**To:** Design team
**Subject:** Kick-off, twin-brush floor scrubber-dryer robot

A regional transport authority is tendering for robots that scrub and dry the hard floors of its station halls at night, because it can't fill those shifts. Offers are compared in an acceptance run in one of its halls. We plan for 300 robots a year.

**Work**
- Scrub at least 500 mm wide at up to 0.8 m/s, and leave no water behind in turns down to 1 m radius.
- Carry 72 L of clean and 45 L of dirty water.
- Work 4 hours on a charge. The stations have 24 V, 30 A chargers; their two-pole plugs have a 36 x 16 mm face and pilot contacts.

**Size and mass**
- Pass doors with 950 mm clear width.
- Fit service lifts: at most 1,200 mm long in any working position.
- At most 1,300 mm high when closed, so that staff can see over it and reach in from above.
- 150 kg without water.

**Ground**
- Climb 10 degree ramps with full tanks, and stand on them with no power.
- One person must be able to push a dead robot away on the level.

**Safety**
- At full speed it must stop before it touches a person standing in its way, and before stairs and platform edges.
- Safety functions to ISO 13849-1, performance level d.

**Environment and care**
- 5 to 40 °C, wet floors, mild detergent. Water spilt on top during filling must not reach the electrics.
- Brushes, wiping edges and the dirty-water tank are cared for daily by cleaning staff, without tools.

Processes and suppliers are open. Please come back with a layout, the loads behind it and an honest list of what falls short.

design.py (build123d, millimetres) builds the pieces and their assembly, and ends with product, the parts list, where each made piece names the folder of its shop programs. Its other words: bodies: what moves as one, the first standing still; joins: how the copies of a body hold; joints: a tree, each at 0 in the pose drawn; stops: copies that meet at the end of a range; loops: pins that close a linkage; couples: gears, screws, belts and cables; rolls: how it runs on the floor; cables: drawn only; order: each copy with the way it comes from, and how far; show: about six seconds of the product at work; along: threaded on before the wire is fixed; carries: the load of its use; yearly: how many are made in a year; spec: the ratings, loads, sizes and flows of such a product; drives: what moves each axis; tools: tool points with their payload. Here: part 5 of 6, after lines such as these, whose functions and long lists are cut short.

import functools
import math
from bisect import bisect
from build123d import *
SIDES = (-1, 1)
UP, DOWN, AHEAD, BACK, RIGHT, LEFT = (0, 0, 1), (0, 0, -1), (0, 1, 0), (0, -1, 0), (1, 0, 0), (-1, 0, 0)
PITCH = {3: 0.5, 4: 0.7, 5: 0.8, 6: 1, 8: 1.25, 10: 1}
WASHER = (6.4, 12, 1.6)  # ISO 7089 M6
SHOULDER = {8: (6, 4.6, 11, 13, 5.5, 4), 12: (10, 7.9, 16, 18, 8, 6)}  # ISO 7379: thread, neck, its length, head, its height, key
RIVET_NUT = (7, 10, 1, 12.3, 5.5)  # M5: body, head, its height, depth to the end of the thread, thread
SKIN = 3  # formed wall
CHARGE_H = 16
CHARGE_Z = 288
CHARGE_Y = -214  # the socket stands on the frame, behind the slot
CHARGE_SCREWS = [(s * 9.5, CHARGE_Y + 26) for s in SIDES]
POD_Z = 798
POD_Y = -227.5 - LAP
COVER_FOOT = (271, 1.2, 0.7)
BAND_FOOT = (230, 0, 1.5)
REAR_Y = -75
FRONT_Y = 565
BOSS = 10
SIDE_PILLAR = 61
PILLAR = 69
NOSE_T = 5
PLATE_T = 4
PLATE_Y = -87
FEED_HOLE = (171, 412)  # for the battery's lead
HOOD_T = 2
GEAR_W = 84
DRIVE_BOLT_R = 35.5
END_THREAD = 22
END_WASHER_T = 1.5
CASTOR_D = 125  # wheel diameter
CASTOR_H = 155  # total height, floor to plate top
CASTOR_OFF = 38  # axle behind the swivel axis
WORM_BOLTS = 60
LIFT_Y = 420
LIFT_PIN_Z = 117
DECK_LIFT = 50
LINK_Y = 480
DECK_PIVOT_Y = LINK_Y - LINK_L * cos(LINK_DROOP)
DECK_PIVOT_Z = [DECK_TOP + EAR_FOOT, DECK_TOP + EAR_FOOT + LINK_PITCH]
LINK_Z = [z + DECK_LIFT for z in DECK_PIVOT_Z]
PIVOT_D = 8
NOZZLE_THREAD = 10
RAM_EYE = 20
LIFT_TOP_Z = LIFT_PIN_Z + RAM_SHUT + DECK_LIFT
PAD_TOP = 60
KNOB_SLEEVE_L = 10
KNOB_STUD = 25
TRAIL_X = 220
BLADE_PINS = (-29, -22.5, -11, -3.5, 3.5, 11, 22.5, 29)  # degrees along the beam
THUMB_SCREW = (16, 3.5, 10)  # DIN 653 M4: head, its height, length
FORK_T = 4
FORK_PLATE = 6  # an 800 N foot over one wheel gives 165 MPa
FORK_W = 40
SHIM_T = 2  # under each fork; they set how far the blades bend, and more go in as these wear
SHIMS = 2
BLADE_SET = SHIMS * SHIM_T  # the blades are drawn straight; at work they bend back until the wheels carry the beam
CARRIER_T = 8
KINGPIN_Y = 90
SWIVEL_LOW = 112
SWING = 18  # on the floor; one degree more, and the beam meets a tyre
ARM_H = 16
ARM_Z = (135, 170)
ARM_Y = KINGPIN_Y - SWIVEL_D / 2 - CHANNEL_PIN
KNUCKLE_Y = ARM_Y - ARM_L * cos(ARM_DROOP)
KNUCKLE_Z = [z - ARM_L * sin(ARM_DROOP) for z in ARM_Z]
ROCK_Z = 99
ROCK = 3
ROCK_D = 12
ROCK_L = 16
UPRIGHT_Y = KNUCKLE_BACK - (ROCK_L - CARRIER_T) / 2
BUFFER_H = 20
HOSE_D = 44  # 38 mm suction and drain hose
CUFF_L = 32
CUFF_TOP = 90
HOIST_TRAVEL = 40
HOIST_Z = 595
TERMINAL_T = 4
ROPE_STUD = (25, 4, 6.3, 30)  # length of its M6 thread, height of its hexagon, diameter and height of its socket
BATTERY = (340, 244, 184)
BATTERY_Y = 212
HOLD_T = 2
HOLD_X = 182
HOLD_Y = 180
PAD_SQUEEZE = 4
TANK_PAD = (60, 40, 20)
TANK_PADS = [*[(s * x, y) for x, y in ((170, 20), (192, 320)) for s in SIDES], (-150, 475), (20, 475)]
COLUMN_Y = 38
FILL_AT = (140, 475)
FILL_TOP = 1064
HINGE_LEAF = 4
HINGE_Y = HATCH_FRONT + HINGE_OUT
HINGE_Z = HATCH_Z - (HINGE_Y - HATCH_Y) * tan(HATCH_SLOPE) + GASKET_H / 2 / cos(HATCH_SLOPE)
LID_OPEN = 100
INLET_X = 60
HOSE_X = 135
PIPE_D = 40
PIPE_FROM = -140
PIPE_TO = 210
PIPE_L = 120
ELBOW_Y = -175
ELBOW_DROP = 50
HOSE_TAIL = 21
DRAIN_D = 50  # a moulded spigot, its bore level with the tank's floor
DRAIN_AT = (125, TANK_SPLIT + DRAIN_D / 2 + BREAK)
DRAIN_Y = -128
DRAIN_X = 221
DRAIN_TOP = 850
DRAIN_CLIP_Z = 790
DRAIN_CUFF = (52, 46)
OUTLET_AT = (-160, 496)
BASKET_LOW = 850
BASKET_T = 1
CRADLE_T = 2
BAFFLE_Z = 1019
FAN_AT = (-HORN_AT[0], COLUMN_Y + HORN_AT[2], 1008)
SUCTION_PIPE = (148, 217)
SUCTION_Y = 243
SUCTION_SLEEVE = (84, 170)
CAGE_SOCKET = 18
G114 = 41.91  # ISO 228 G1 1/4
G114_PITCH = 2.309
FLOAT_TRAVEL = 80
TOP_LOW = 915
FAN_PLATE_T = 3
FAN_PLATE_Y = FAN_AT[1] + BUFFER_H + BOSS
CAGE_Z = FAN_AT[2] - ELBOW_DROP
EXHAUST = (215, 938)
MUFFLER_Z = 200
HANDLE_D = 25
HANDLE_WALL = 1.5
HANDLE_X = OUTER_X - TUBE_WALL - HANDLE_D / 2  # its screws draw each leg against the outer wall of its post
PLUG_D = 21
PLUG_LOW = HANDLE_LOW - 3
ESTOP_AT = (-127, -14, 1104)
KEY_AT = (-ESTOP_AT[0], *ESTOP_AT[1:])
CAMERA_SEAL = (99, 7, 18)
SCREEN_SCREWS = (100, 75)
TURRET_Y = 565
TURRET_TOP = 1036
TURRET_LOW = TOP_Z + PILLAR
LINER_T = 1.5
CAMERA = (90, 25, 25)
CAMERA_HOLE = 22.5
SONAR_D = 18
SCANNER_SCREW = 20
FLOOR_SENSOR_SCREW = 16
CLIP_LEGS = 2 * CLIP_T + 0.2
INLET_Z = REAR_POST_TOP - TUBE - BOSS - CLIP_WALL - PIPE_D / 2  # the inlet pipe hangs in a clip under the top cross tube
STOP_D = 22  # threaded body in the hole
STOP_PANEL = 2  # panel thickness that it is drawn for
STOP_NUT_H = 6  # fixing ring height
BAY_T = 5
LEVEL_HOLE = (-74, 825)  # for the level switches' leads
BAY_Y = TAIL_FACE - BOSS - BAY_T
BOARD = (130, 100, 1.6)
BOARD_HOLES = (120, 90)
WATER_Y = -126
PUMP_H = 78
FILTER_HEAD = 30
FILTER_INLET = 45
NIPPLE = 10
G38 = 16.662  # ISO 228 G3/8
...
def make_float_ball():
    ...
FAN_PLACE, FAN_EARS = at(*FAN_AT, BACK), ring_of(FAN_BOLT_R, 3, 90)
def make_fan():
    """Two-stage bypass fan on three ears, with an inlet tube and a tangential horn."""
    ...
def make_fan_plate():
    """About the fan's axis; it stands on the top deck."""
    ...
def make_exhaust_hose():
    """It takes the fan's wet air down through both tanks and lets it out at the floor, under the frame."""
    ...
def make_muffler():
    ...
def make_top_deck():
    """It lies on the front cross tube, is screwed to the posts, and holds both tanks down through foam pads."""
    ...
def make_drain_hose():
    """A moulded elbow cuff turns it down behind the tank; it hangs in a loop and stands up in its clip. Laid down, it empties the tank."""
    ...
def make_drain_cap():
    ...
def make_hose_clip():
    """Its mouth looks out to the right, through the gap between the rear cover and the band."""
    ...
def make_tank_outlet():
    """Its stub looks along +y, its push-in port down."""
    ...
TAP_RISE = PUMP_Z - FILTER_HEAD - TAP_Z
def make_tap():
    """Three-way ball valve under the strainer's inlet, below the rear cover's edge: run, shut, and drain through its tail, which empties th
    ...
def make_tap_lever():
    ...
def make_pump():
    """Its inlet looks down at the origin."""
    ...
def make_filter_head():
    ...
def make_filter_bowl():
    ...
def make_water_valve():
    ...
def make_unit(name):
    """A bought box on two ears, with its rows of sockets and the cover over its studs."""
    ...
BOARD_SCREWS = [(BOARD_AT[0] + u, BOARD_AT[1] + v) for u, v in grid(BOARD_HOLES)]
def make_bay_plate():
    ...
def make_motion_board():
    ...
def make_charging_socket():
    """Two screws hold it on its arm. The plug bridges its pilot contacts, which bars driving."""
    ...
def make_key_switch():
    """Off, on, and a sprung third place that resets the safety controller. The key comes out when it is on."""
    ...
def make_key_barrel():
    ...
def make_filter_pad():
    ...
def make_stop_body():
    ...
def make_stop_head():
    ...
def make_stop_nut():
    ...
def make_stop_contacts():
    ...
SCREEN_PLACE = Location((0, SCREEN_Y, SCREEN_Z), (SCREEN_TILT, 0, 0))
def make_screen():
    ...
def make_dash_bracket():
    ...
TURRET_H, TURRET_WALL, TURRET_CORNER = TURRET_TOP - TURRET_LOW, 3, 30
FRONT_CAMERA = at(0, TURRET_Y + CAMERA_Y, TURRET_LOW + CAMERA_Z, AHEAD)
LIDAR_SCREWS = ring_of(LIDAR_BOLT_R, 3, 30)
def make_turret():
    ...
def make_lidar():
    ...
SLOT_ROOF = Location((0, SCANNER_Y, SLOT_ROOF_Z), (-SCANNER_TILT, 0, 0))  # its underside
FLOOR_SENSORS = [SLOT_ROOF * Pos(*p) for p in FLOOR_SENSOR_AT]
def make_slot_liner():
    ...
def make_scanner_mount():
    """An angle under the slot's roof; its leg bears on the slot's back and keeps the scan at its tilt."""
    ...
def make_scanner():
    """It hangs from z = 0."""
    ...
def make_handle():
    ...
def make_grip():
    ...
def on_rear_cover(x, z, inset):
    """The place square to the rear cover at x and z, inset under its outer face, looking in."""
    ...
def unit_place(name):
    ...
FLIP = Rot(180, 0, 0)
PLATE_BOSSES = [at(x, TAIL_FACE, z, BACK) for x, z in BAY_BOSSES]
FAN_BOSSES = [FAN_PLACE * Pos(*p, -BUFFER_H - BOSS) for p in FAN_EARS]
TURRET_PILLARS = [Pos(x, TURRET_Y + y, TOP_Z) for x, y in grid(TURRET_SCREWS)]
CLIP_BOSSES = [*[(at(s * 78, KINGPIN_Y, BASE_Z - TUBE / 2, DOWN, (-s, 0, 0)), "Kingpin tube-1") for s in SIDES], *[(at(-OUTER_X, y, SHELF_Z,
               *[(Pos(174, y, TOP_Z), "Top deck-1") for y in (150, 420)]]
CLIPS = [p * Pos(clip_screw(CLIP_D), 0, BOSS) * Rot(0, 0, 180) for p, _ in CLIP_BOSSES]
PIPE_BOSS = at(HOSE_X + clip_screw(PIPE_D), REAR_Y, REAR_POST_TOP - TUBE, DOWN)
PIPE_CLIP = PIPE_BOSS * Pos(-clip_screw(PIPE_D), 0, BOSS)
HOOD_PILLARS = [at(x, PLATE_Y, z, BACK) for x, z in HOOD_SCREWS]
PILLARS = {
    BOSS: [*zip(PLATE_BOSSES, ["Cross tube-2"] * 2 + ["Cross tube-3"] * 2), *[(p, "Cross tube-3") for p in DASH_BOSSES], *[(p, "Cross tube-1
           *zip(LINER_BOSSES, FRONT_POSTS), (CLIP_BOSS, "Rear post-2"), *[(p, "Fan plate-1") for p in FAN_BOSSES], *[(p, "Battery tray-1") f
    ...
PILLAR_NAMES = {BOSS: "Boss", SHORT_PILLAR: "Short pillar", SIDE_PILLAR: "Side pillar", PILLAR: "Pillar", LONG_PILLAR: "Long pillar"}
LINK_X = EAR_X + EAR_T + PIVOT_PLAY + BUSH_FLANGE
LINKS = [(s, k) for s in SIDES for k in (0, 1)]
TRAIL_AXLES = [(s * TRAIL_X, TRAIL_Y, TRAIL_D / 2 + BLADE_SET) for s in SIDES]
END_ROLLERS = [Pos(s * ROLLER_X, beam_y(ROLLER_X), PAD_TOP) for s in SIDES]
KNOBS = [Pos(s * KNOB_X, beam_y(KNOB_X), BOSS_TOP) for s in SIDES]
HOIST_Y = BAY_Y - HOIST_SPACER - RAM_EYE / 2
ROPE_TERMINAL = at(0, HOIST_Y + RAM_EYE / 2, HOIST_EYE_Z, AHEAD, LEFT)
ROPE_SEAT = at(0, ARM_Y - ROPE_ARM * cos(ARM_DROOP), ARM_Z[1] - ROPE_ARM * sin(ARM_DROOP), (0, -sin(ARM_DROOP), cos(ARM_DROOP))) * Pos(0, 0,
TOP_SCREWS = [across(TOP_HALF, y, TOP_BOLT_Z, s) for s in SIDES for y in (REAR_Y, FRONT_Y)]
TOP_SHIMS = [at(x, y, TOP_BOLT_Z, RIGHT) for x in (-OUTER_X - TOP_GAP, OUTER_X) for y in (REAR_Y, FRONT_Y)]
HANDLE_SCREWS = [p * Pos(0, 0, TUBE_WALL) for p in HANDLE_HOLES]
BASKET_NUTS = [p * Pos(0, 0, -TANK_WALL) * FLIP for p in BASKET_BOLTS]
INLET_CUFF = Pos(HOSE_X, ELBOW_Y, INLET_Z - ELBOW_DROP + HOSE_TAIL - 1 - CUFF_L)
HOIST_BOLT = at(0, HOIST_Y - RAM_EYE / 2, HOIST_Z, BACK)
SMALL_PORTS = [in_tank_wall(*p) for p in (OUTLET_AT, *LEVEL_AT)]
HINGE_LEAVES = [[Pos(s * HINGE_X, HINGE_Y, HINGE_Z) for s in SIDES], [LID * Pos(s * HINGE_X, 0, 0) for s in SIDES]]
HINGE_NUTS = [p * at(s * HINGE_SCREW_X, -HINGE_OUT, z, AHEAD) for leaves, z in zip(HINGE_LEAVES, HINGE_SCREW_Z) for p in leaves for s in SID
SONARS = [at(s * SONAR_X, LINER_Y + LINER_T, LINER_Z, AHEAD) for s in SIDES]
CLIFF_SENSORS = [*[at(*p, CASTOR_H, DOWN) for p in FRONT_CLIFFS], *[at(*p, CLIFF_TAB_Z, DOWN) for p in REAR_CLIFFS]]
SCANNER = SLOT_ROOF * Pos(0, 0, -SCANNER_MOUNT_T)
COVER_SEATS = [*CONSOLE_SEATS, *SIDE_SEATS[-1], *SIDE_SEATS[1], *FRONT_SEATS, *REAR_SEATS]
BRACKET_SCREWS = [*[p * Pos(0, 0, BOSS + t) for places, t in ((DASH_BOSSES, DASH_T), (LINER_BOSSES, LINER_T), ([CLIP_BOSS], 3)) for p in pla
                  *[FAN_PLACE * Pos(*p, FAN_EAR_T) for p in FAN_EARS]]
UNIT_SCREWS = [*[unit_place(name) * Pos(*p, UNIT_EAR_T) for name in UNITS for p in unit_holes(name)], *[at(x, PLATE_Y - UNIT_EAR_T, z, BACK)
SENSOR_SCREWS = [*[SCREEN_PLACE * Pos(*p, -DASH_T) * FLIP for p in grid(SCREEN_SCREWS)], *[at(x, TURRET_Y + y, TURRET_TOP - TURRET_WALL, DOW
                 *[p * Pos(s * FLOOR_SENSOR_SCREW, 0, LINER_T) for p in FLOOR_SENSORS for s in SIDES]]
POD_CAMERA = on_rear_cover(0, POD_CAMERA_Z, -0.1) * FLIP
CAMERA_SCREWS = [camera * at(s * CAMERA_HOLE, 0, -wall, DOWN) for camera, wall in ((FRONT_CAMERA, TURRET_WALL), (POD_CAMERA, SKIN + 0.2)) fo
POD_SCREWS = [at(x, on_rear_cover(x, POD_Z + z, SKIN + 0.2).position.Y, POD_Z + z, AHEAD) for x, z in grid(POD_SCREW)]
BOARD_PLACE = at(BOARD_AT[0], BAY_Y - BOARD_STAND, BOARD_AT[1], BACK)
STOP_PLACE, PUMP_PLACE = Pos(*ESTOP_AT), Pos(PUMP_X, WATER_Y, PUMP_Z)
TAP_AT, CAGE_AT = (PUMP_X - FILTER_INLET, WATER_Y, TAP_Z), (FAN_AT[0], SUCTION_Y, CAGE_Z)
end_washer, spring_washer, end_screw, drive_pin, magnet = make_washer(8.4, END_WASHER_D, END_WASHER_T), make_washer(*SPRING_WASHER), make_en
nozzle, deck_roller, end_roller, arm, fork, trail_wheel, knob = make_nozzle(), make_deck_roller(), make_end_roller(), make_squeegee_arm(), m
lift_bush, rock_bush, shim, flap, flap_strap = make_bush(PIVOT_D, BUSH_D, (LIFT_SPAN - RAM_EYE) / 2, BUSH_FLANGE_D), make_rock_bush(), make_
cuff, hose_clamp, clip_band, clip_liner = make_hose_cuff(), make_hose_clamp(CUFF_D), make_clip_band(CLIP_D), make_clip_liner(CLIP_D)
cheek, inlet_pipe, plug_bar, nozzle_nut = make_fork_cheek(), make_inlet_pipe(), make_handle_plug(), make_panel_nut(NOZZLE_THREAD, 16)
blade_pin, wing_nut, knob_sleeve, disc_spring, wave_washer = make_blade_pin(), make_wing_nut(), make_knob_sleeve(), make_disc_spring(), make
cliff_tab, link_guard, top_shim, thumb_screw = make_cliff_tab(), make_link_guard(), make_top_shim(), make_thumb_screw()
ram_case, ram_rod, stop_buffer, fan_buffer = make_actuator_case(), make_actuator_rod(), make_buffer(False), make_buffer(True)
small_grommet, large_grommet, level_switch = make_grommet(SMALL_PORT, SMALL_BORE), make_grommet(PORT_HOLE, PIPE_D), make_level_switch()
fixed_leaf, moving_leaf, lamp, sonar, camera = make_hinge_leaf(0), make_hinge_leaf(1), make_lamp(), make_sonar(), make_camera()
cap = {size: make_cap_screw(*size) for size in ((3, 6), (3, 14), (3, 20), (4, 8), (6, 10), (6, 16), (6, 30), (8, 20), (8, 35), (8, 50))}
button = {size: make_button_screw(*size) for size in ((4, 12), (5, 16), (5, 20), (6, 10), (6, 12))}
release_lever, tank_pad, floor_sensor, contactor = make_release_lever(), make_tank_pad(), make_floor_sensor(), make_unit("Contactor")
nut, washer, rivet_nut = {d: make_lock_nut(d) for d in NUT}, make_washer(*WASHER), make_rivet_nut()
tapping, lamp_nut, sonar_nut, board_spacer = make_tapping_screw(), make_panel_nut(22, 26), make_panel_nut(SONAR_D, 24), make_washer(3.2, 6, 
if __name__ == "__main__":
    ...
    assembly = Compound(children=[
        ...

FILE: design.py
        *[p * end_roller for p in END_ROLLERS],  # End roller
        *[Pos(s * TRAIL_X, beam_y(TRAIL_X), PAD_TOP + k * SHIM_T) * shim for k in range(SHIMS) for s in SIDES],  # Fork shim
        *[Pos(*p) * fork for p in TRAIL_AXLES],  # Wheel fork
        *[at(x + side, y, z, RIGHT) * cheek for x, y, z in TRAIL_AXLES for side in (-FORK_W / 2, FORK_W / 2 - FORK_T)],  # Fork cheek
        *[at(*p, RIGHT) * trail_wheel for p in TRAIL_AXLES],  # Squeegee wheel
        *[Pos(*p, PAD_TOP + BLADE_SET + FORK_PLATE) * button[5, 20] for p in FORK_HOLES],  # Fork screw
        *[p * knob_sleeve for p in KNOBS],  # Knob sleeve
        *[p * Pos(0, 0, (CARRIER_T + KNOB_SLEEVE_L) / 2) * way * disc_spring for way in (FLIP, Pos()) for p in KNOBS],  # Disc spring
        *[p * Pos(0, 0, KNOB_SLEEVE_L) * end_washer for p in KNOBS],  # Knob washer
        *[p * Pos(0, 0, KNOB_SLEEVE_L + END_WASHER_T) * knob for p in KNOBS],  # Star knob
        *[p * cuff for p in (Pos(0, beam_y(0), CUFF_TOP - CUFF_L), INLET_CUFF)],  # Hose cuff
        at(0, BAY_Y, HOIST_Z, BACK) * make_hoist_spacer(),  # Hoist spacer-1
        HOIST_BOLT * cap[8, 50],  # Hoist bolt-1
        at(0, BAY_Y + BAY_T, HOIST_Z, AHEAD) * nut[8],  # Hoist nut-1
        ROPE_TERMINAL * make_rope_terminal(),  # Rope terminal-1
        ROPE_TERMINAL * Pos(0, 0, -RAM_EYE) * FLIP * cap[8, 35],  # Rope bolt-1
        ROPE_TERMINAL * Pos(0, 0, TERMINAL_T) * nut[8],  # Rope nut-1
        ROPE_SEAT * make_rope_stud(),  # Rope stud-1
        ROPE_SEAT * Pos(0, 0, -ARM_H) * FLIP * nut[6],  # Stud nut-1

        Pos(0, BATTERY_Y, BATTERY_Z) * make_battery(),  # Battery-1
        BATTERY_PLUG * make_battery_plug(),  # Battery plug-1
        Pos(0, HOLD_Y, BATTERY_Z + BATTERY[2] - PAD_SQUEEZE) * make_battery_pad(),  # Battery pad-1
        Pos(0, HOLD_Y, BATTERY_Z) * make_battery_strap(),  # Battery strap-1
        *[Pos(s * HOLD_X, HOLD_Y, BATTERY_Z + HOLD_T) * cap[6, 16] for s in SIDES],  # Strap screw
        Pos() * make_clean_tank(),  # Clean tank-1
        Pos(*FILL_AT, FILL_TOP) * make_filler_cap(),  # Filler cap-1
        Pos() * make_recovery_tank(),  # Recovery tank-1
        *[p * small_grommet for p in SMALL_PORTS],  # Small grommet
        *[p * large_grommet for p in LARGE_PORTS],  # Large grommet
        *[p * level_switch for p in SMALL_PORTS[1:]],  # Level switch
        Pos() * make_basket_cradle(),  # Basket cradle-1
        *[p * Pos(0, 0, RIVET_NUT[2] + CRADLE_T) * button[5, 16] for p in BASKET_NUTS],  # Cradle screw
        Pos(INLET_X, PIPE_TO, BASKET_LOW) * make_basket(),  # Basket-1
        Pos(INLET_X, PIPE_TO + 2 * BASKET_T, BAFFLE_Z) * make_baffle(),  # Baffle-1
        HATCH * make_hatch_seal(),  # Hatch seal-1
        LID * make_lid(),  # Lid-1
        *[p * fixed_leaf for p in HINGE_LEAVES[0]],  # Hinge fixed leaf
        *[p * moving_leaf for p in HINGE_LEAVES[1]],  # Hinge moving leaf
        *[p * rivet_nut for p in HINGE_NUTS + BASKET_NUTS],  # Rivet nut
        *[p * Pos(0, 0, HINGE_LEAF) * button[5, 16] for p in HINGE_NUTS],  # Hinge screw
        at(FAN_AT[0], SUCTION_PIPE[0], FAN_AT[2], AHEAD) * make_suction_pipe(),  # Suction pipe-1
        at(FAN_AT[0], SUCTION_Y, FAN_AT[2], UP, LEFT) * make_elbow(SUCTION_Y - SUCTION_PIPE[1], ELBOW_DROP),  # Suction elbow-1
        Pos(*CAGE_AT) * make_float_cage(),  # Float cage-1
        Pos(*CAGE_AT) * Pos(0, 0, FLOAT_REST) * make_float_ball(),  # Float ball-1
        Pos(0, 0, TOP_LOW) * make_top_deck(),  # Top deck-1
        *[Pos(*p, TOP_LOW - TANK_PAD[2]) * tank_pad for p in TANK_PADS],  # Tank pad
        *[p * top_shim for p in TOP_SHIMS],  # Top shim

        *[p * washer for p in TOP_SCREWS],  # Top washer
        *[p * Pos(0, 0, WASHER[2]) * cap[6, 16] for p in TOP_SCREWS],  # Top screw
        at(FAN_AT[0], FAN_PLATE_Y + FAN_PLATE_T, FAN_AT[2], BACK) * make_fan_plate(),  # Fan plate-1
        *[p * Pos(0, 0, BOSS) * fan_buffer for p in FAN_BOSSES],  # Fan buffer
        FAN_PLACE * make_fan(),  # Fan-1
        at(FAN_AT[0], SUCTION_SLEEVE[0], FAN_AT[2], AHEAD) * make_suction_sleeve(),  # Suction sleeve-1
        Pos(0, COLUMN_Y, EXHAUST[0]) * make_exhaust_hose(),  # Exhaust hose-1
        Pos(0, COLUMN_Y, MUFFLER_Z) * make_muffler(),  # Muffler-1
        *[at(x, y, INLET_Z, AHEAD) * inlet_pipe for x, y in ((INLET_X, PIPE_TO - PIPE_L), (HOSE_X, PIPE_FROM))],  # Inlet pipe
        Pos(INLET_X, PIPE_TO - PIPE_L, INLET_Z) * make_inlet_offset(),  # Inlet offset-1
        Pos(HOSE_X, ELBOW_Y, INLET_Z) * make_elbow(PIPE_FROM - ELBOW_Y, ELBOW_DROP, HOSE_TAIL),  # Inlet elbow-1
        *[p * hose_clamp for p in (Pos(0, COLUMN_Y, EXHAUST[1] - 8), INLET_CUFF * Pos(0, 0, CUFF_L - 10))],  # Hose clamp
        in_tank_wall(*DRAIN_AT) * Pos(0, 0, 16) * Rot(0, 0, 90) * make_hose_clamp(DRAIN_D + 8),  # Drain clamp-1
        Pos() * make_drain_hose(),  # Drain hose-1
        Pos(DRAIN_X, DRAIN_Y, DRAIN_TOP + DRAIN_CUFF[1]) * make_drain_cap(),  # Drain cap-1
        Pos(DRAIN_X, DRAIN_Y, DRAIN_CLIP_Z) * make_hose_clip(),  # Hose clip-1
        Pos(OUTLET_AT[0], WATER_Y, OUTLET_AT[1]) * make_tank_outlet(),  # Tank outlet-1
        Pos(*TAP_AT) * make_tap(),  # Tap-1
        Pos(*TAP_AT) * at(0, -14, 0, BACK) * make_tap_lever(),  # Tap lever-1
        PUMP_PLACE * make_pump(),  # Pump-1
        PUMP_PLACE * make_filter_head(),  # Filter head-1
        PUMP_PLACE * Pos(0, 0, -FILTER_HEAD) * make_filter_bowl(),  # Filter bowl-1
        PUMP_PLACE * Pos(0, 0, PUMP_H) * make_water_valve(),  # Water valve-1

        at(0, BAY_Y + BAY_T, 0, BACK) * make_bay_plate(),  # Bay plate-1
        unit_place("Wheel driver") * make_unit("Wheel driver"),  # Wheel driver-1
        unit_place("Cleaning driver") * make_unit("Cleaning driver"),  # Cleaning driver-1
        unit_place("Fuse block") * make_unit("Fuse block"),  # Fuse block-1
        unit_place("Computer") * make_unit("Computer"),  # Computer-1
        unit_place("Converter") * make_unit("Converter"),  # Converter-1
        unit_place("Modem") * make_unit("Modem"),  # Modem-1
        unit_place("Inertial unit") * make_unit("Inertial unit"),  # Inertial unit-1
        unit_place("Speaker") * make_unit("Speaker"),  # Speaker-1
        unit_place("Safety controller") * make_unit("Safety controller"),  # Safety controller-1
        unit_place("Main fuse") * make_unit("Main fuse"),  # Main fuse-1
        unit_place("Isolator") * make_unit("Isolator"),  # Isolator-1
        *[unit_place(name) * contactor for name in ("Contactor", "Second contactor")],  # Contactor
        Pos() * make_power_hood(),  # Power hood-1
        *[p * Pos(0, 0, SIDE_PILLAR + HOOD_T) * button[6, 10] for p in HOOD_PILLARS],  # Hood screw
        at(FEED_HOLE[0], PLATE_Y, FEED_HOLE[1], BACK) * make_cable_grommet(PLATE_T),  # Power grommet-1
        at(LEVEL_HOLE[0], BAY_Y, LEVEL_HOLE[1], BACK) * make_cable_grommet(BAY_T),  # Bay grommet-1
        HOSE_GUIDE * make_clip_band(HOSE_D),  # Hose guide-1
        HOSE_GUIDE * make_clip_liner(HOSE_D),  # Guide liner-1
        GUIDE_HOLE * Pos(0, 0, CLIP_LEGS) * cap[6, 10],  # Guide screw-1
        GUIDE_HOLE * Pos(0, 0, -HOOD_T) * FLIP * make_clinch_nut(),  # Guide nut-1
        at(0, CHARGE_Y, CHARGE_Z, BACK) * make_charging_socket(),  # Charging socket-1
        *[Pos(*p, CHARGE_Z + CHARGE_H / 2) * cap[3, 20] for p in CHARGE_SCREWS],  # Socket screw
        *[p * cap[4, 8] for p in UNIT_SCREWS],  # Unit screw
        BOARD_PLACE * make_motion_board(),  # Motion board-1
        *[at(x, BAY_Y, z, BACK) * board_spacer for x, z in BOARD_SCREWS],  # Board spacer
        *[BOARD_PLACE * Pos(*p, BOARD[2]) * cap[3, 14] for p in grid(BOARD_HOLES)],  # Board screw
        *[p * Pos(0, 0, BOSS + BAY_T) * button[6, 12] for p in PLATE_BOSSES],  # Bay screw
        *[p * clip_band for p in CLIPS],  # Cable clip
        *[p * clip_liner for p in CLIPS],  # Clip liner
        PIPE_CLIP * make_clip_band(PIPE_D),  # Pipe clip-1
        PIPE_CLIP * make_clip_liner(PIPE_D),  # Pipe liner-1
        *[p * Pos(0, 0, BOSS + CLIP_LEGS) * cap[6, 10] for p in [*[boss for boss, _ in CLIP_BOSSES], PIPE_BOSS]],  # Clip screw
        *[p * button[6, 10] for p in BRACKET_SCREWS],  # Bracket screw
        Pos() * make_dash_bracket(),  # Dash bracket-1
        SCREEN_PLACE * make_screen(),  # Screen-1
        Pos(0, TURRET_Y, TURRET_LOW) * make_turret(),  # Turret-1
        Pos(0, TURRET_Y, TURRET_TOP) * make_lidar(),  # Lidar-1
        *[p * Pos(0, 0, PILLAR + TURRET_WALL) * washer for p in TURRET_PILLARS],  # Turret washer
        *[p * Pos(0, 0, PILLAR + TURRET_WALL + WASHER[2]) * button[6, 12] for p in TURRET_PILLARS],  # Turret screw
        *[p * camera for p in (FRONT_CAMERA, POD_CAMERA)],  # Depth camera
        *[p * cap[3, 6] for p in CAMERA_SCREWS],  # Camera screw
        Pos() * make_slot_liner(),  # Slot liner-1
        Pos() * make_scanner_mount(),  # Scanner mount-1
        SCANNER * make_scanner(),  # Scanner-1
        *[SLOT_ROOF * Pos(s * SCANNER_SCREW, 0, LINER_T) * button[4, 12] for s in SIDES],  # Scanner screw
        *[p * floor_sensor for p in FLOOR_SENSORS],  # Floor sensor
        *[p * cap[4, 8] for p in SENSOR_SCREWS],  # Sensor screw
        *[p * sonar for p in SONARS],  # Sonar
        *[p * Pos(0, 0, -LINER_T) * FLIP * sonar_nut for p in SONARS],  # Sonar nut
        *[p * sonar for p in CLIFF_SENSORS],  # Cliff sensor
        *[p * Pos(0, 0, -t) * FLIP * sonar_nut for p, t in zip(CLIFF_SENSORS, (NOSE_T, NOSE_T, PLATE_T, PLATE_T))],  # Cliff nut

        RIM * make_console(),  # Console-1
        WELL * make_hatch_collar(),  # Hatch collar-1
        Pos() * make_screen_seal(),  # Screen seal-1
        Pos() * make_turret_seal(),  # Turret seal-1
        Pos((FRONT_CAMERA * Pos(0, 0, CAMERA[2] - CAMERA_SEAL[1] / 2)).position) * Pos(0, 0, -CAMERA[1] / 2) * make_camera_seal(),  # Camera seal-1
        Pos() * make_filler_seal(),  # Filler seal-1
        Pos(*KEY_AT) * make_key_switch(),  # Key switch-1
        Pos(*KEY_AT) * make_key_barrel(),  # Key barrel-1
        Pos(*KEY_AT) * Pos(0, 0, -SKIN) * FLIP * lamp_nut,  # Key nut-1
        STOP_PLACE * make_stop_body(),  # Stop button body-1
        STOP_PLACE * make_stop_head(),  # Stop button head-1
        STOP_PLACE * Pos(0, 0, STOP_PANEL - SKIN) * make_stop_nut(),  # Stop button nut-1
        STOP_PLACE * make_stop_contacts(),  # Stop button contacts-1
        Pos() * make_handle(),  # Handle-1
        *[Pos(s * (HANDLE_X + (HANDLE_D - PLUG_D) / 2 - HANDLE_WALL), REAR_Y, PLUG_LOW) * plug_bar for s in SIDES],  # Handle plug
        *[p * cap[6, 16] for p in HANDLE_SCREWS],  # Handle screw
        Pos() * make_grip(),  # Grip-1
        side_place(BAND_FOOT, -1) * make_left_band(),  # Left band-1
        side_place(BAND_FOOT) * make_right_band(),  # Right band-1
        side_place(COVER_FOOT, -1) * make_left_cover(),  # Left cover-1
        side_place(COVER_FOOT) * make_right_cover(),  # Right cover-1
        Pos() * make_front_cover(),  # Front cover-1
        Pos() * make_drip_strip(),  # Drip strip-1
        Pos() * make_rear_cover(),  # Rear cover-1
        Pos() * make_rear_seal(),  # Rear seal-1
        *[p * washer for p in COVER_SEATS],  # Cover washer
        *[p * Pos(0, 0, WASHER[2]) * button[6, 12] for p in COVER_SEATS],  # Cover screw
        Pos(0, POD_Y, POD_Z) * make_camera_pod(),  # Camera pod-1
        *[p * tapping for p in POD_SCREWS],  # Pod screw
        *[p * lamp for p in LAMP_SEATS],  # Lamp
        *[p * Pos(0, 0, -SKIN) * FLIP * lamp_nut for p in LAMP_SEATS],  # Lamp nut
        on_rear_cover(0, PAD_Z, SKIN - 0.3) * make_filter_pad(),  # Filter pad-1
    ])


# ======== Product

def copies(name, *numbers):
    """copies("Pin", 2, 5) are Pin-2 to Pin-5."""
    return [f"{name}-{n}" for n in range(numbers[0], numbers[-1] + 1)]


def made(name, material, finish):
    return {name: {"folder": name.lower().replace(" ", "_"), "material": material, "finish": finish}}


def bought(name, material, finish, grams, *threads, **more):
    return {"bought": name, "material": material, "finish": finish, "grams": grams, **({"threads": list(threads)} if threads else {}), **more}


def thread(d, place, length, male=False, pitch=None):
    return {"male": male, "d": d, "pitch": pitch or PITCH[d], "from": list(place.position), "to": list((place * Pos(0, 0, -length)).position)}


def standard(name):
    return {"bought": name, "finish": "stainless steel"}


def shoulder_screw(length, d=PIVOT_D):
    size, _, tail, *_ = SHOULDER[d]
    neck = round(tail / 6 + 0.7, 1)
    return bought(f"shoulder screw {d} x {length}, M{size}, ISO 7379, stainless", STAINLESS, "stainless steel", round(d * d * (18 + length) / 160), thread(size, Pos(0, 0, -neck), tail - neck, True, {6: 1, 10: 1.5}[size]))


def put(names, way=UP, travel=60):
    return {"put": [names] if isinstance(names, str) else names, "from": list(way), "travel": travel}


def group(name, *moves):
    return {"group": name, "steps": list(moves)}


def way_of(place, sign=1):
    return tuple(round(sign * v, 4) for v in Plane(place).z_dir)


def each(name, places, first=1, sign=1, travel=40):
    """Puts copies along the z axes of their places, those with one way together."""
    ways = {}
    for n, place in enumerate(places, first):
        ways.setdefault(way_of(place, sign), []).append(f"{name}-{n}")
    return [put(names, way, travel) for way, names in ways.items()]


def shaft_end(n, way):
    return [put(f"{name}-{n}", way, 30) for name in ("End washer", "Spring washer", "End screw")]


def hinge(name, on, moves, point, axis, **more):
    return {"name": name, "type": "hinge", "on": on, "moves": moves, "at": list(point), "axis": list(axis), **more}


def slide(name, on, moves, point, axis, travel, **more):
    return {"name": name, "type": "slide", "on": on, "moves": moves, "at": list(point), "axis": list(axis), "range": travel, **more}


STEEL, STAINLESS = "mild steel S235", "stainless steel 304"
PALE, BLACK, WHITE, DARK = "#d9d7cf paint", "#141414 plastic", "#f1f1ee plastic", "#1c1c1c paint"
WHEEL_MOTOR = "right-angle gear motor 24 V 350 W, 32:1, 20 mm hollow shaft, with power-off brake, freewheel lever and two-channel safety encoder"
BRUSH_MOTOR = "worm gear motor 24 V 150 W, 14:1, 190 rpm, 20 mm shaft"  # 150 W at the output shaft, behind the worm, from 13.5 A (324 W)
ACTUATOR = "linear actuator 24 V 750 N, 12 mm/s, 75 mm stroke, self-locking, with end switches"
CASTOR = "swivel castor, top plate 100 x 85, 125 x 37 polyurethane, 200 kg"
WHEEL, BRUSH = "solid rubber wheel 250 x 60 on a four-bolt steel rim, 200 kg", "disc brush 278 mm, polypropylene bristles, magnetic boss"
P_CLIP = "P-clip {}, band 15 wide, rubber-lined steel, M6"
CLIP_KINDS = (("Cable clip", "Clip liner", "22 mm", 12.4, 2.5), ("Pipe clip", "Pipe liner", "40 mm with long foot", 21, 5.3), ("Hose guide", "Guide liner", "44 mm with long foot", 23, 6))
STOP = "emergency stop button 22 mm, 40 mm head, twist release, 2 NC"
TORQUE_HINGE, FLOAT, TAP, FILTER = "torque hinge 50 mm, 1.2 N m", "screw-on float shut-off cage G1 1/4 with mesh and 54 mm ball", "three-way ball valve G3/8, 16 mm push-in", "water strainer G3/8, 50 mesh"
KEY_SWITCH, SPONGE = "key switch 22 mm, IP65, off, on and sprung reset", "self-adhesive EPDM sponge strip 8 x 7, cut to length"
HANDS = (("left", -1, 1), ("right", 1, 2))
LINK_NAMES = [f"{hand} {level} link" for hand in ("left", "right") for level in ("lower", "upper")]

pieces = {}
for names, material, finish in (
        (["Rear post", "Front post", "Side rail", "Cross tube", "Kingpin tube", "Drive plate", "Nose plate", "Power plate", "Water plate", "Socket arm", "Battery tray", "Tank shelf", "Actuator hanger",
          "Link ear", "Cliff tab", *PILLAR_NAMES.values(), "Top deck", "Fan plate", "Carrier", "Swivel boss", "Swivel channel", "Squeegee arm"], STEEL, PALE),
        (["Deck plate", "Skirt ring", "Lift lug", "Deck link"], STEEL, "#9a9b98 paint"),
        (["Knuckle", "Handle", "Handle plug", "Battery strap"], STEEL, DARK),
        (["Axle", "Wheel hub", "Brush hub"], "steel C45", "zinc steel"),
        (["Kingpin", "Link sleeve", "Pitch pin", "Skirt strap", "Flap strap", "Wheel fork", "Fork cheek", "Fork shim", "Blade pin", "Knob sleeve", "Basket", "Baffle", "Basket cradle"], STAINLESS, "stainless steel"),
        (["Rear strap", "Front strap"], STAINLESS, "#8c8c8a paint"),
        (["Bearing housing", "Hoist spacer"], "aluminium 6061-T6", "aluminium"),
        (["Bay plate", "Dash bracket", "Power hood"], "aluminium 5052-H32", "aluminium"),
        (["Slot liner", "Scanner mount", "Link guard"], "aluminium 5052-H32", DARK),
        (["Squeegee beam"], "aluminium A356", "#858583 paint"),
        (["Rear blade", "Front blade", "End flap"], "rubber NR", "#68453f rubber"),
        (["Skirt"], "rubber NR", "black rubber"),
        (["End roller", "Deck roller", "Squeegee wheel"], "acetal (POM)", "#4a4c4b plastic"),
        (["Rock bush", "Swing gate"], "acetal (POM)", BLACK),
        (["Clean tank", "Recovery tank"], "HDPE", "#6f7377 plastic"),
        (["Lid"], "HDPE", BLACK),
        (["Inlet pipe", "Suction pipe"], "PVC", "grey plastic"),
        (["Tank pad", "Battery pad"], "foam", "black foam"),
        (["Hatch collar"], "rubber EPDM", "black rubber"),
        (["Filter pad"], "foam", "#4a4034 foam"),
        (["Console", "Left band", "Right band", "Turret", "Camera pod"], "ABS", BLACK),
        (["Left cover", "Right cover", "Front cover", "Rear cover"], "ABS", WHITE),
        (["Motion board"], "FR4", "green")):
    for name in names:
        pieces |= made(name, material, finish)
pieces["Stop pin"] = {**pieces["Boss"], "finish": DARK}
# Screws that have no lock nut carry a nylon locking patch, except the knobs, the blades' pins, the flaps' thumb screws and those in plastic
pieces |= {name: standard(size) for names, size in (
    (["Camera screw"], "ISO4762 M3x6"), (["Board screw"], "ISO4762 M3x14"), (["Socket screw"], "ISO4762 M3x20"), (["Unit screw", "Sensor screw", "Guard screw"], "ISO4762 M4x8"), (["Brush motor screw", "Strap screw", "Top screw", "Handle screw"], "ISO4762 M6x16"),
    (["Clip screw", "Guide screw"], "ISO4762 M6x10"), (["Drive screw", "Gate screw"], "ISO4762 M6x30"), (["Wheel bolt", "Castor bolt", "Link screw"], "ISO4762 M8x20"), (["Rope bolt"], "ISO4762 M8x35"), (["Hoist bolt"], "ISO4762 M8x50"), (["End screw"], "ISO4017 M8x20"),
    (["Skirt screw", "Scanner screw"], "ISO7380 M4x12"), (["Hinge screw", "Cradle screw"], "ISO7380 M5x16"), (["Fork screw"], "ISO7380 M5x20"),
    (["Bracket screw", "Hood screw"], "ISO7380 M6x10"), (["Cover screw", "Turret screw", "Bay screw"], "ISO7380 M6x12"), (["Guide nut"], "CLINCH M6"), (["Blade nut"], "DIN315 M5"),
    (["Pod screw"], "TAPPING 4.2x13"), (["Skirt nut"], "ISO10511 M4"), (["Roller nut", "Pivot nut", "Gate nut", "Stud nut"], "ISO7040 M6"), (["Castor nut", "Hoist nut", "Rope nut"], "ISO7040 M8"), (["Nozzle nut"], "ISO4035 M10x1"),
    (["Cover washer", "Turret washer", "Top washer", "Gate washer"], "ISO7089 M6"), (["Bearing inner ring", "Bearing outer ring"], "BEARING 6005")) for name in names}
pieces |= {
    "Roller screw": shoulder_screw(16), "Pivot screw": shoulder_screw(30), "Long pivot screw": shoulder_screw(40), "Rock screw": shoulder_screw(ROCK_L, ROCK_D),
    "Rock nut": bought("square nut M10, DIN 557, stainless", STAINLESS, "stainless steel", 13, thread(10, Pos(0, 0, 8), 8, False, 1.5)),
    "Rivet nut": bought("closed-end sealed rivet nut M5 for plastics, grip 4 to 6.5, stainless", STAINLESS, "stainless steel", 3, thread(5, Pos(0, 0, RIVET_NUT[4] - RIVET_NUT[3]), RIVET_NUT[4] + 3)),
    "Spring washer": bought("spring lock washer M8, DIN 127 B, 8.1 x 14.8 x 2, stainless", "stainless spring steel 301", "stainless steel", 1.9),
    "Wave washer": bought("wave spring washer for a 47 mm bearing, 46.6 x 39.2 x 0.6, 90 N", "spring steel", "steel", 2.3, flexible=True),
    "Disc spring": bought("disc spring DIN 2093 C, 25 x 12.2 x 0.7, 600 N, stainless", "stainless spring steel 301", "stainless steel", 2, flexible=True),
    "Top shim": bought("slotted shim 25 x 25 x 2 for M6, stainless", STAINLESS, "stainless steel", 8),
    "Flap screw": bought("flat knurled thumb screw M4 x 10, DIN 653, stainless", STAINLESS, "stainless steel", 6, thread(4, Pos(), THUMB_SCREW[2], True)),
    "Drive pin": bought("grooved pin 6 x 14, ISO 8740, stainless", STAINLESS, "stainless steel", 3),
    **{band: bought(P_CLIP.format(d), "zinc steel", "zinc steel", grams) for band, _, d, grams, _ in CLIP_KINDS},
    **{liner: bought(P_CLIP.format(d), "rubber", "black rubber", grams, flexible=True) for _, liner, d, _, grams in CLIP_KINDS},
    **{f"{name} grommet": bought(f"push-in rubber grommet for a 16 mm hole, 16 x 10, {plate} mm panel", "rubber", "black rubber", 2) for name, plate in (("Power", PLATE_T), ("Bay", BAY_T))},
    "Hose clamp": bought("worm-drive hose clamp 32 to 50, band 9 wide, DIN 3017, stainless", STAINLESS, "stainless steel", 19),
    "Drain clamp": bought("worm-drive hose clamp 40 to 60, band 9 wide, DIN 3017, stainless", STAINLESS, "stainless steel", 21),
    "Link washer": bought("wide washer M8, ISO 7093, 8.4 x 24 x 2, stainless", STAINLESS, "stainless steel", 6),
    "Rope terminal": bought("eye terminal, 8.3 hole, spliced on 3 mm braided UHMWPE rope", "stainless steel 316", "stainless steel", 13),
    "Rope stud": bought("stud terminal M6 x 25, spliced on 3 mm braided UHMWPE rope", "stainless steel 316", "stainless steel", 14, thread(6, Pos(), ROPE_STUD[0], True)),
    "Brush magnet": {"bought": "MAGNET 12x3"},
    "End washer": bought("penny washer M8 x 30 x 1.5, stainless", STAINLESS, "stainless steel", 8),
    "Drive key": bought("parallel key DIN 6885 A 6 x 6 x 50", "steel C45", "steel", 14),
    "Wheel key": bought("parallel key DIN 6885 A 6 x 6 x 28", "steel C45", "steel", 8),
    "Brush key": bought("parallel key DIN 6885 A 6 x 6 x 18", "steel C45", "steel", 5),
    "Link bush": bought("flanged plain bush 14 x 16 x 9.5, polymer", "acetal (POM)", "grey plastic", 1),
    "Arm bush": bought("flanged plain bush 8 x 10 x 9.5, polymer", "acetal (POM)", "grey plastic", 1),
    "Lift bush": bought("flanged plain bush 8 x 10 x 10, polymer", "acetal (POM)", "grey plastic", 1),
    "Kingpin bush": bought("flanged plain bush 20 x 23 x 16.5, polymer", "acetal (POM)", "grey plastic", 3),
    "Shaft seal": bought("radial shaft seal 25 x 40 x 7, NBR", "rubber NBR", "black rubber", 9),
    "Wheel motor": bought(WHEEL_MOTOR, "aluminium", DARK, 6800, *[thread(6, at(s * GEAR_W / 2, 0, 0, (s, 0, 0)) * Pos(*p), 18) for s in SIDES for p in ring_of(DRIVE_BOLT_R, 4, 45)]),
    "Wheel motor output": bought(WHEEL_MOTOR, "steel", "steel", 720),
    "Release lever": bought(WHEEL_MOTOR, "steel", DARK, 60),
    "Wheel rim": bought(WHEEL, "steel", DARK, 1300),
    "Tyre": bought(WHEEL, "rubber", "#151312 rubber", 1200),
    "Castor plate": bought(CASTOR, "zinc steel", "zinc steel", 304),
    "Castor fork": bought(CASTOR, "zinc steel", "zinc steel", 430),
    "Castor wheel": bought(CASTOR, "rubber", "grey", 358),
    "Bumper": bought("safety edge 32 x 70, hollow EPDM, 8k2 contact strip, 40 mm overtravel, clamp-on foot", "rubber EPDM", "black rubber", 920),
    "Brush motor": bought(BRUSH_MOTOR, "aluminium", DARK, 5150, *[thread(6, at(*p, 0, DOWN), 16) for p in grid((WORM_BOLTS, WORM_BOLTS))]),
    "Brush motor shaft": bought(BRUSH_MOTOR, "steel", "steel", 340, thread(8, at(0, 0, BRUSH_SHAFT_LOW, DOWN), END_THREAD)),
    "Brush disc": bought(BRUSH, "PP", BLACK, 650),
    "Bristles": bought(BRUSH, "foam", "#d8d8d0 plastic", 200),
    "Nozzle": bought("push-in bulkhead nozzle M10 x 1, 10 mm tube, 1.2 mm jet, 0.2 bar check valve, nickel-plated brass", "brass", "chrome", 30, thread(NOZZLE_THREAD, Pos(), 11, True)),
    "Actuator": bought(ACTUATOR, "aluminium", "aluminium", 720),
    "Actuator rod": bought(ACTUATOR, STAINLESS, "stainless steel", 180),
    "Swing buffer": bought("rubber buffer 20 x 20, one M6 x 8 stud", "rubber", "black rubber", 14, thread(6, Pos(), 8, True)),
    "Fan buffer": bought("rubber buffer 20 x 20, M6 x 8 stud and M6 socket", "rubber", "black rubber", 17, thread(6, Pos(), 8, True), thread(6, Pos(0, 0, BUFFER_H), 8)),
    "Star knob": bought("star knob 40 mm, M8 x 25 stainless stud", "PA6", BLACK, 30, thread(8, Pos(), KNOB_STUD, True)),
    "Hose cuff": bought("push-on cuff for 38 mm wire-reinforced stretch hose", "rubber", "black rubber", 30),
    "Battery": bought("lithium iron phosphate battery 24 V 120 Ah, sealed steel case, with management board on CAN, key input, thermistors, 150 A fuse and a charge port fused at 40 A", "steel", DARK, 25000),
    "Battery plug": bought("keyed battery plug 24 V 160 A with charge and signal contacts", "PA6", "grey plastic", 180),
    "Filler cap": bought("vented push-in filler cap 50 mm", "TPE", BLACK, 35),
    "Small grommet": bought("tank grommet 22 x 16, EPDM", "rubber EPDM", "black rubber", 4),
    "Large grommet": bought("tank grommet 50 x 40, EPDM", "rubber EPDM", "black rubber", 14),
    **{f"{name} seal": bought(SPONGE, "foam", "#141414 foam", grams) for name, grams in (("Screen", 5), ("Turret", 5), ("Filler", 2))},
    "Drip strip": bought(SPONGE, "foam", "#141414 foam", 5),
    "Rear seal": bought("self-adhesive hollow EPDM sponge seal 10 x 11, cut to length", "foam", "#141414 foam", 8),
    "Camera seal": bought("self-adhesive EPDM sponge strip 18 x 7, cut to length", "foam", "#141414 foam", 1.5),
    "Level switch": bought("side-entry level switch 16 mm, 24 V", "PP", "white plastic", 22),
    "Hatch seal": bought("push-on edge seal with hollow bulb, EPDM, for 6 mm walls", "rubber EPDM", "black rubber", 70),
    "Hinge fixed leaf": bought(TORQUE_HINGE, "zinc", DARK, 38),
    "Hinge moving leaf": bought(TORQUE_HINGE, "zinc", DARK, 28),
    "Float cage": bought(FLOAT, "PP", "grey plastic", 90, thread(G114, Pos(0, 0, CAGE_SOCKET), CAGE_SOCKET, False, G114_PITCH)),
    "Float ball": bought(FLOAT, "PP", "white plastic", 25),
    "Fan": bought("two-stage bypass vacuum motor 24 V 370 W, 100 mbar", "steel", "zinc steel", 2300),
    "Muffler": bought("foam exhaust muffler 44 mm", "foam", "dark grey foam", 12),
    "Inlet elbow": bought("solvent-weld elbow 40 mm with 38 mm hose tail", "PVC", "grey plastic", 70),
    "Suction elbow": bought("solvent-weld elbow 40 mm with G1 1/4 male tail", "PVC", "grey plastic", 60, thread(G114, at(0, 0, -ELBOW_DROP, DOWN), CAGE_SOCKET + 2, True, G114_PITCH)),
    "Inlet offset": bought("solvent-weld offset bend 40 mm, 2 x 45 degrees", "PVC", "grey plastic", 120),
    "Suction sleeve": bought("push-on rubber sleeve 40 mm", "rubber EPDM", "black rubber", 60),
    "Exhaust hose": bought("exhaust hose 38 mm with cuff", "rubber", "#111111 rubber", 260, tube=HOSE_D),
    "Drain hose": bought("wire-reinforced drain hose 38 mm, inner bend radius 25, with a moulded 90 degree cuff for a 50 mm spigot and a straight cuff", "rubber", "#111111 rubber", 420, tube=HOSE_D),
    "Drain cap": bought("drain hose plug 38 mm", "TPE", BLACK, 45),
    "Hose clip": bought("hose clip 44 mm with screw foot", "PA6", BLACK, 10),
    "Tank outlet": bought("tank outlet elbow, 16 mm push-in", "PP", "grey plastic", 30),
    "Tap": bought(TAP, "PP", BLACK, 50, thread(G38, Pos(0, 0, TAP_RISE + NIPPLE), NIPPLE, True, G38_PITCH)),
    "Tap lever": bought(TAP, "PP", BLACK, 5),
    "Pump": bought("diaphragm pump 24 V 12 W, 1 L/min, 2 bar, G3/8", "PP", BLACK, 380, thread(G38, at(0, 0, 0, DOWN), NIPPLE + 2, False, G38_PITCH), thread(G38, Pos(0, 0, PUMP_H), NIPPLE + 2, False, G38_PITCH)),
    "Filter head": bought(FILTER, "PP", BLACK, 50, thread(G38, Pos(0, 0, NIPPLE), NIPPLE, True, G38_PITCH), thread(G38, at(-FILTER_INLET, 0, -FILTER_HEAD, DOWN), NIPPLE + 2, False, G38_PITCH)),
    "Filter bowl": bought(FILTER, "PC", "#8a8272 plastic", 30),
    "Water valve": bought("solenoid valve 24 V 5 W, G3/8, two 10 mm push-in outlets", "PA6", BLACK, 110, thread(G38, Pos(), NIPPLE, True, G38_PITCH)),
    "Wheel driver": bought("two-channel motor driver 24 V, 2 x 80 A peak, with pre-charge, two-channel safe torque off, separately fed brake outputs, encoder inputs and CAN", "aluminium", DARK, 620),
    "Cleaning driver": bought("seven-output motor driver 24 V 60 A, with pre-charge, current sensing and CAN", "aluminium", DARK, 520),
    "Fuse block": bought("fuse block 24 V 100 A with minus bar and stud cover: 80 A, 60 A and 10 A branches", "PA6", BLACK, 180),
    "Computer": bought("fanless navigation computer 12 V 30 W", "aluminium", "aluminium", 850),
    "Converter": bought("DC converter 24 V to 12 V, 100 W", "aluminium", "aluminium", 260),
    "Modem": bought("4G and WiFi modem, USB 5 V 3 W", "aluminium", DARK, 120),
    "Inertial unit": bought("inertial sensor unit, USB 5 V", "aluminium", "red", 25),
    "Speaker": bought("boxed speaker 8 ohm 3 W", "ABS", BLACK, 70),
    "Safety controller": bought("two-channel safety controller 24 V, PL d, with speed monitor for two encoders, 8k2 edge input, contactor monitoring and 2 A outputs", "PC", "yellow plastic", 260),
    "Main fuse": bought("sealed fuse holder with 100 A bolt-down fuse and terminal cover", "PA6", BLACK, 120),
    "Isolator": bought("enclosed battery isolator switch 24 V 200 A, IP66", "PA6", BLACK, 190),
    "Contactor": bought("sealed contactor 24 V coil 6 W, 150 A, with mirror contact and terminal cover", "PA6", BLACK, 350),
    "Key switch": bought(KEY_SWITCH, "PA6", BLACK, 30, thread(STOP_D, Pos(), 16, True, 1.5)),
    "Key barrel": bought(KEY_SWITCH, "zinc", DARK, 12),
    "Floor sensor": bought("time-of-flight safety sensor, 60 degree field, 24 V 2 W, IP67, two safety outputs", "PC", BLACK, 40, *[thread(4, Pos(s * FLOOR_SENSOR_SCREW, 0), 8) for s in SIDES]),
    "Cliff sensor": bought("optical cliff sensor M18, 24 V, IP67, with test input", "PBT-GF30", BLACK, 20, thread(SONAR_D, Pos(), 26, True, 1)),
    "Board spacer": bought("nylon spacer 3.2 x 6 x 8", "PA6", "white plastic", 0.2),
    "Screen": bought("7 inch touch screen, 12 V 6 W", "glass", "#1b2026 plastic", 480, *[thread(4, at(*p, 0, DOWN), 8) for p in grid(SCREEN_SCREWS)]),
    "Lidar": bought("16-line 3D lidar 103 x 72, 12 V 8 W", "aluminium", DARK, 830, *[thread(4, at(*p, 0, DOWN), 8) for p in LIDAR_SCREWS]),
    "Depth camera": bought("depth camera 90 x 25 x 25, USB 5 V 2 W", "aluminium", DARK, 72, *[thread(3, at(s * CAMERA_HOLE, 0, 0, DOWN), 5) for s in SIDES]),
    "Scanner": bought("safety laser scanner 270 degrees, 24 V 4 W, IP67, two fields with a pair of safety outputs each, Ethernet", "PC", BLACK, 500, *[thread(4, Pos(s * SCANNER_SCREW, 0), 10) for s in SIDES]),
    "Sonar": bought("ultrasonic sensor M18, 24 V, open-collector output", "PBT-GF30", BLACK, 20, thread(SONAR_D, Pos(), 26, True, 1)),
    "Sonar nut": bought("panel nut M18 x 1", "PA6", BLACK, 2, thread(SONAR_D, Pos(0, 0, 5), 5, False, 1)),
    "Stop button body": bought(STOP, "PA6", BLACK, 14, thread(STOP_D, Pos(0, 0, -0.5), 12.5, True, 1.5)),
    "Stop button head": bought(STOP, "PA6", "#c8302c plastic", 14),
    "Stop button nut": bought(STOP, "PA6", "grey plastic", 4, thread(STOP_D, Pos(0, 0, -STOP_PANEL), STOP_NUT_H, False, 1.5)),
    "Stop button contacts": bought(STOP, "PA6", "grey plastic", 28),
    "Grip": bought("foam grip tube 25 x 34", "foam", "#1d1d1d foam", 45),
    "Lamp": bought("LED lamp 24 V 1 W, warm white, M22 panel body", "PC", "#ffe9c8 plastic", 18, thread(22, Pos(), 24, True, 1.5)),

    "Lamp nut": bought("panel nut M22 x 1.5", "PA6", BLACK, 3, thread(22, Pos(0, 0, 5), 5, False, 1.5)),
    "Charging socket": bought("screw-on two-pole charging socket 24 V 50 A with pilot contacts", "PC", BLACK, 45)}
pieces |= {"Cliff nut": pieces["Sonar nut"], "Key nut": pieces["Lamp nut"], "Knob washer": pieces["End washer"]}

bodies = {"frame": [], "castor fork": ["Castor fork-1"], "castor wheel": ["Castor wheel-1"],
          "deck": ["Deck plate-1", *copies("Link ear", 3, 4), *[f"Link {part}-{n}" for part in ("sleeve", "washer", "screw") for n in (2, 4, 6, 8)],
                   *[c for name in ("Skirt ring", "Skirt", "Skirt strap", "Lift lug", "Brush motor", "Nozzle", "Nozzle nut", "Roller screw", "Roller nut", "Link guard") for c in copies(name, 1, 2)], *copies("Guard screw", 1, 4),
                   *copies("Skirt screw", 1, 6), *copies("Skirt nut", 1, 6), *copies("Brush motor screw", 1, 8), "Long pivot screw-3", "Pivot nut-8", *copies("Lift bush", 1, 2)],
          "deck actuator": ["Actuator-1"], "deck rod": ["Actuator rod-1"],
          "hoist rod": ["Actuator rod-2", "Rope terminal-1", "Rope bolt-1", "Rope nut-1"],
          "swivel": ["Swivel boss-1", "Swivel channel-1", *copies("Kingpin bush", 1, 2), *[f"Pivot {part}-{n}" for part in ("screw", "nut") for n in (1, 3)]],
          "lower arm": ["Squeegee arm-1", *copies("Arm bush", 1, 4)], "upper arm": ["Squeegee arm-2", "Rope stud-1", "Stud nut-1", *copies("Arm bush", 5, 8)],
          "knuckle": ["Knuckle-1", "Stop pin-1", *copies("Rock bush", 1, 2), "Rock screw-1", "Rock nut-1", "Pivot screw-2", "Pivot nut-2", "Pitch pin-1", "Pivot nut-5"],
          "squeegee": ["Carrier-1", "Squeegee beam-1", "Rear blade-1", "Front blade-1", "Rear strap-1", "Front strap-1", "Hose cuff-1", *copies("Wheel fork", 1, 2),
                       *copies("Blade pin", 1, len(BLADE_PINS)), *copies("Blade nut", 1, len(BLADE_PINS)), *copies("Flap screw", 1, 4),
                       *copies("Knob sleeve", 1, 2), *copies("Disc spring", 1, 4), *copies("Knob washer", 1, 2),
                       *copies("Fork screw", 1, 4), *copies("Star knob", 1, 2), *copies("Roller screw", 3, 4), *copies("Long pivot screw", 1, 2), *copies("Pivot nut", 6, 7),
                       *copies("End flap", 1, 2), *copies("Flap strap", 1, 2), *copies("Fork shim", 1, 2 * SHIMS), *copies("Fork cheek", 1, 4)],
          "lid": ["Lid-1", *copies("Hinge moving leaf", 1, 2), *copies("Rivet nut", 5, 8), *copies("Hinge screw", 5, 8)], "float": ["Float ball-1"], "tap lever": ["Tap lever-1"], "stop button": ["Stop button head-1"],
          "key": ["Key barrel-1"],
          **{name: [f"Deck link-{n}", *copies("Link bush", 2 * n - 1, 2 * n)] for n, name in enumerate(LINK_NAMES, 1)}}
joints = [hinge("castor swivel", "frame", "castor fork", (0, FRONT_Y, CASTOR_H), UP),
          hinge("castor wheel", "castor fork", "castor wheel", (0, FRONT_Y - CASTOR_OFF, CASTOR_D / 2), LEFT),
          hinge("deck actuator", "frame", "deck actuator", (0, LIFT_Y, LIFT_TOP_Z), RIGHT),
          # At work both actuators run on to their outer end switches: the deck's 25 further down its slots, the hoist's 35 further to slacken the rope for the swing.
          # Their ranges here begin where they take up the load, and the rod's pin and bushes are listed with the deck, at the top of its slots
          slide("deck lift", "deck actuator", "deck rod", (0, LIFT_Y, LIFT_PIN_Z), UP, [0, DECK_LIFT]),
          *[hinge(name, "frame", name, (s * LINK_X, LINK_Y, LINK_Z[k]), LEFT) for name, (s, k) in zip(LINK_NAMES, LINKS)],
          hinge("deck pivot", LINK_NAMES[0], "deck", (-LINK_X, DECK_PIVOT_Y, DECK_PIVOT_Z[0]), RIGHT),
          hinge("squeegee swing", "frame", "swivel", (0, KINGPIN_Y, SWIVEL_LOW), UP, range=[-SWING, SWING]),
          slide("squeegee hoist", "frame", "hoist rod", (0, HOIST_Y, HOIST_Z), UP, [0, HOIST_TRAVEL]),
          hinge("lower arm", "swivel", "lower arm", (0, ARM_Y, ARM_Z[0]), LEFT),
          hinge("squeegee lift", "swivel", "upper arm", (0, ARM_Y, ARM_Z[1]), LEFT),
          hinge("knuckle", "upper arm", "knuckle", (0, KNUCKLE_Y, KNUCKLE_Z[1]), RIGHT),
          # The floor rocks it at work; on a level floor it can only rock once lifted
          hinge("squeegee rock", "knuckle", "squeegee", (0, UPRIGHT_Y, ROCK_Z), AHEAD, range=[-ROCK, ROCK], after={"squeegee hoist": HOIST_TRAVEL}, holds_by="load"),
          hinge("lid", "frame", "lid", (0, HINGE_Y, HINGE_Z), LEFT, range=[0, LID_OPEN], holds_by=["Hinge fixed leaf-1", "Hinge moving leaf-1"]),
          slide("float", "frame", "float", (*CAGE_AT[:2], CAGE_Z + FLOAT_REST), UP, [0, FLOAT_TRAVEL], holds_by="load"),
          hinge("tap", "frame", "tap lever", TAP_AT, AHEAD, range=[0, 180], holds_by=["Tap-1", "Tap lever-1"]),
          hinge("key", "frame", "key", KEY_AT, UP, range=[-45, 45], holds_by=["Key switch-1", "Key barrel-1"]),
          slide("stop button", "frame", "stop button", ESTOP_AT, DOWN, [0, 5], holds_by=["Stop button body-1", "Stop button head-1"])]
joins = [[f"{PILLAR_NAMES[length]}-{n}", base, "weld"] for length, places in PILLARS.items() for n, (_, base) in enumerate(places, 1)]  # MIG; the stainless forks and basket TIG
drives = [{"joint": "deck lift", "by": ["Actuator-1", "Actuator rod-1"], "rated": 750, "peak": 900, "speed": 12, "brake": True},
          {"joint": "squeegee hoist", "by": ["Actuator-2", "Actuator rod-2"], "rated": 750, "peak": 900, "speed": 12, "brake": True}]
wheel_steps, brush_steps = [], []
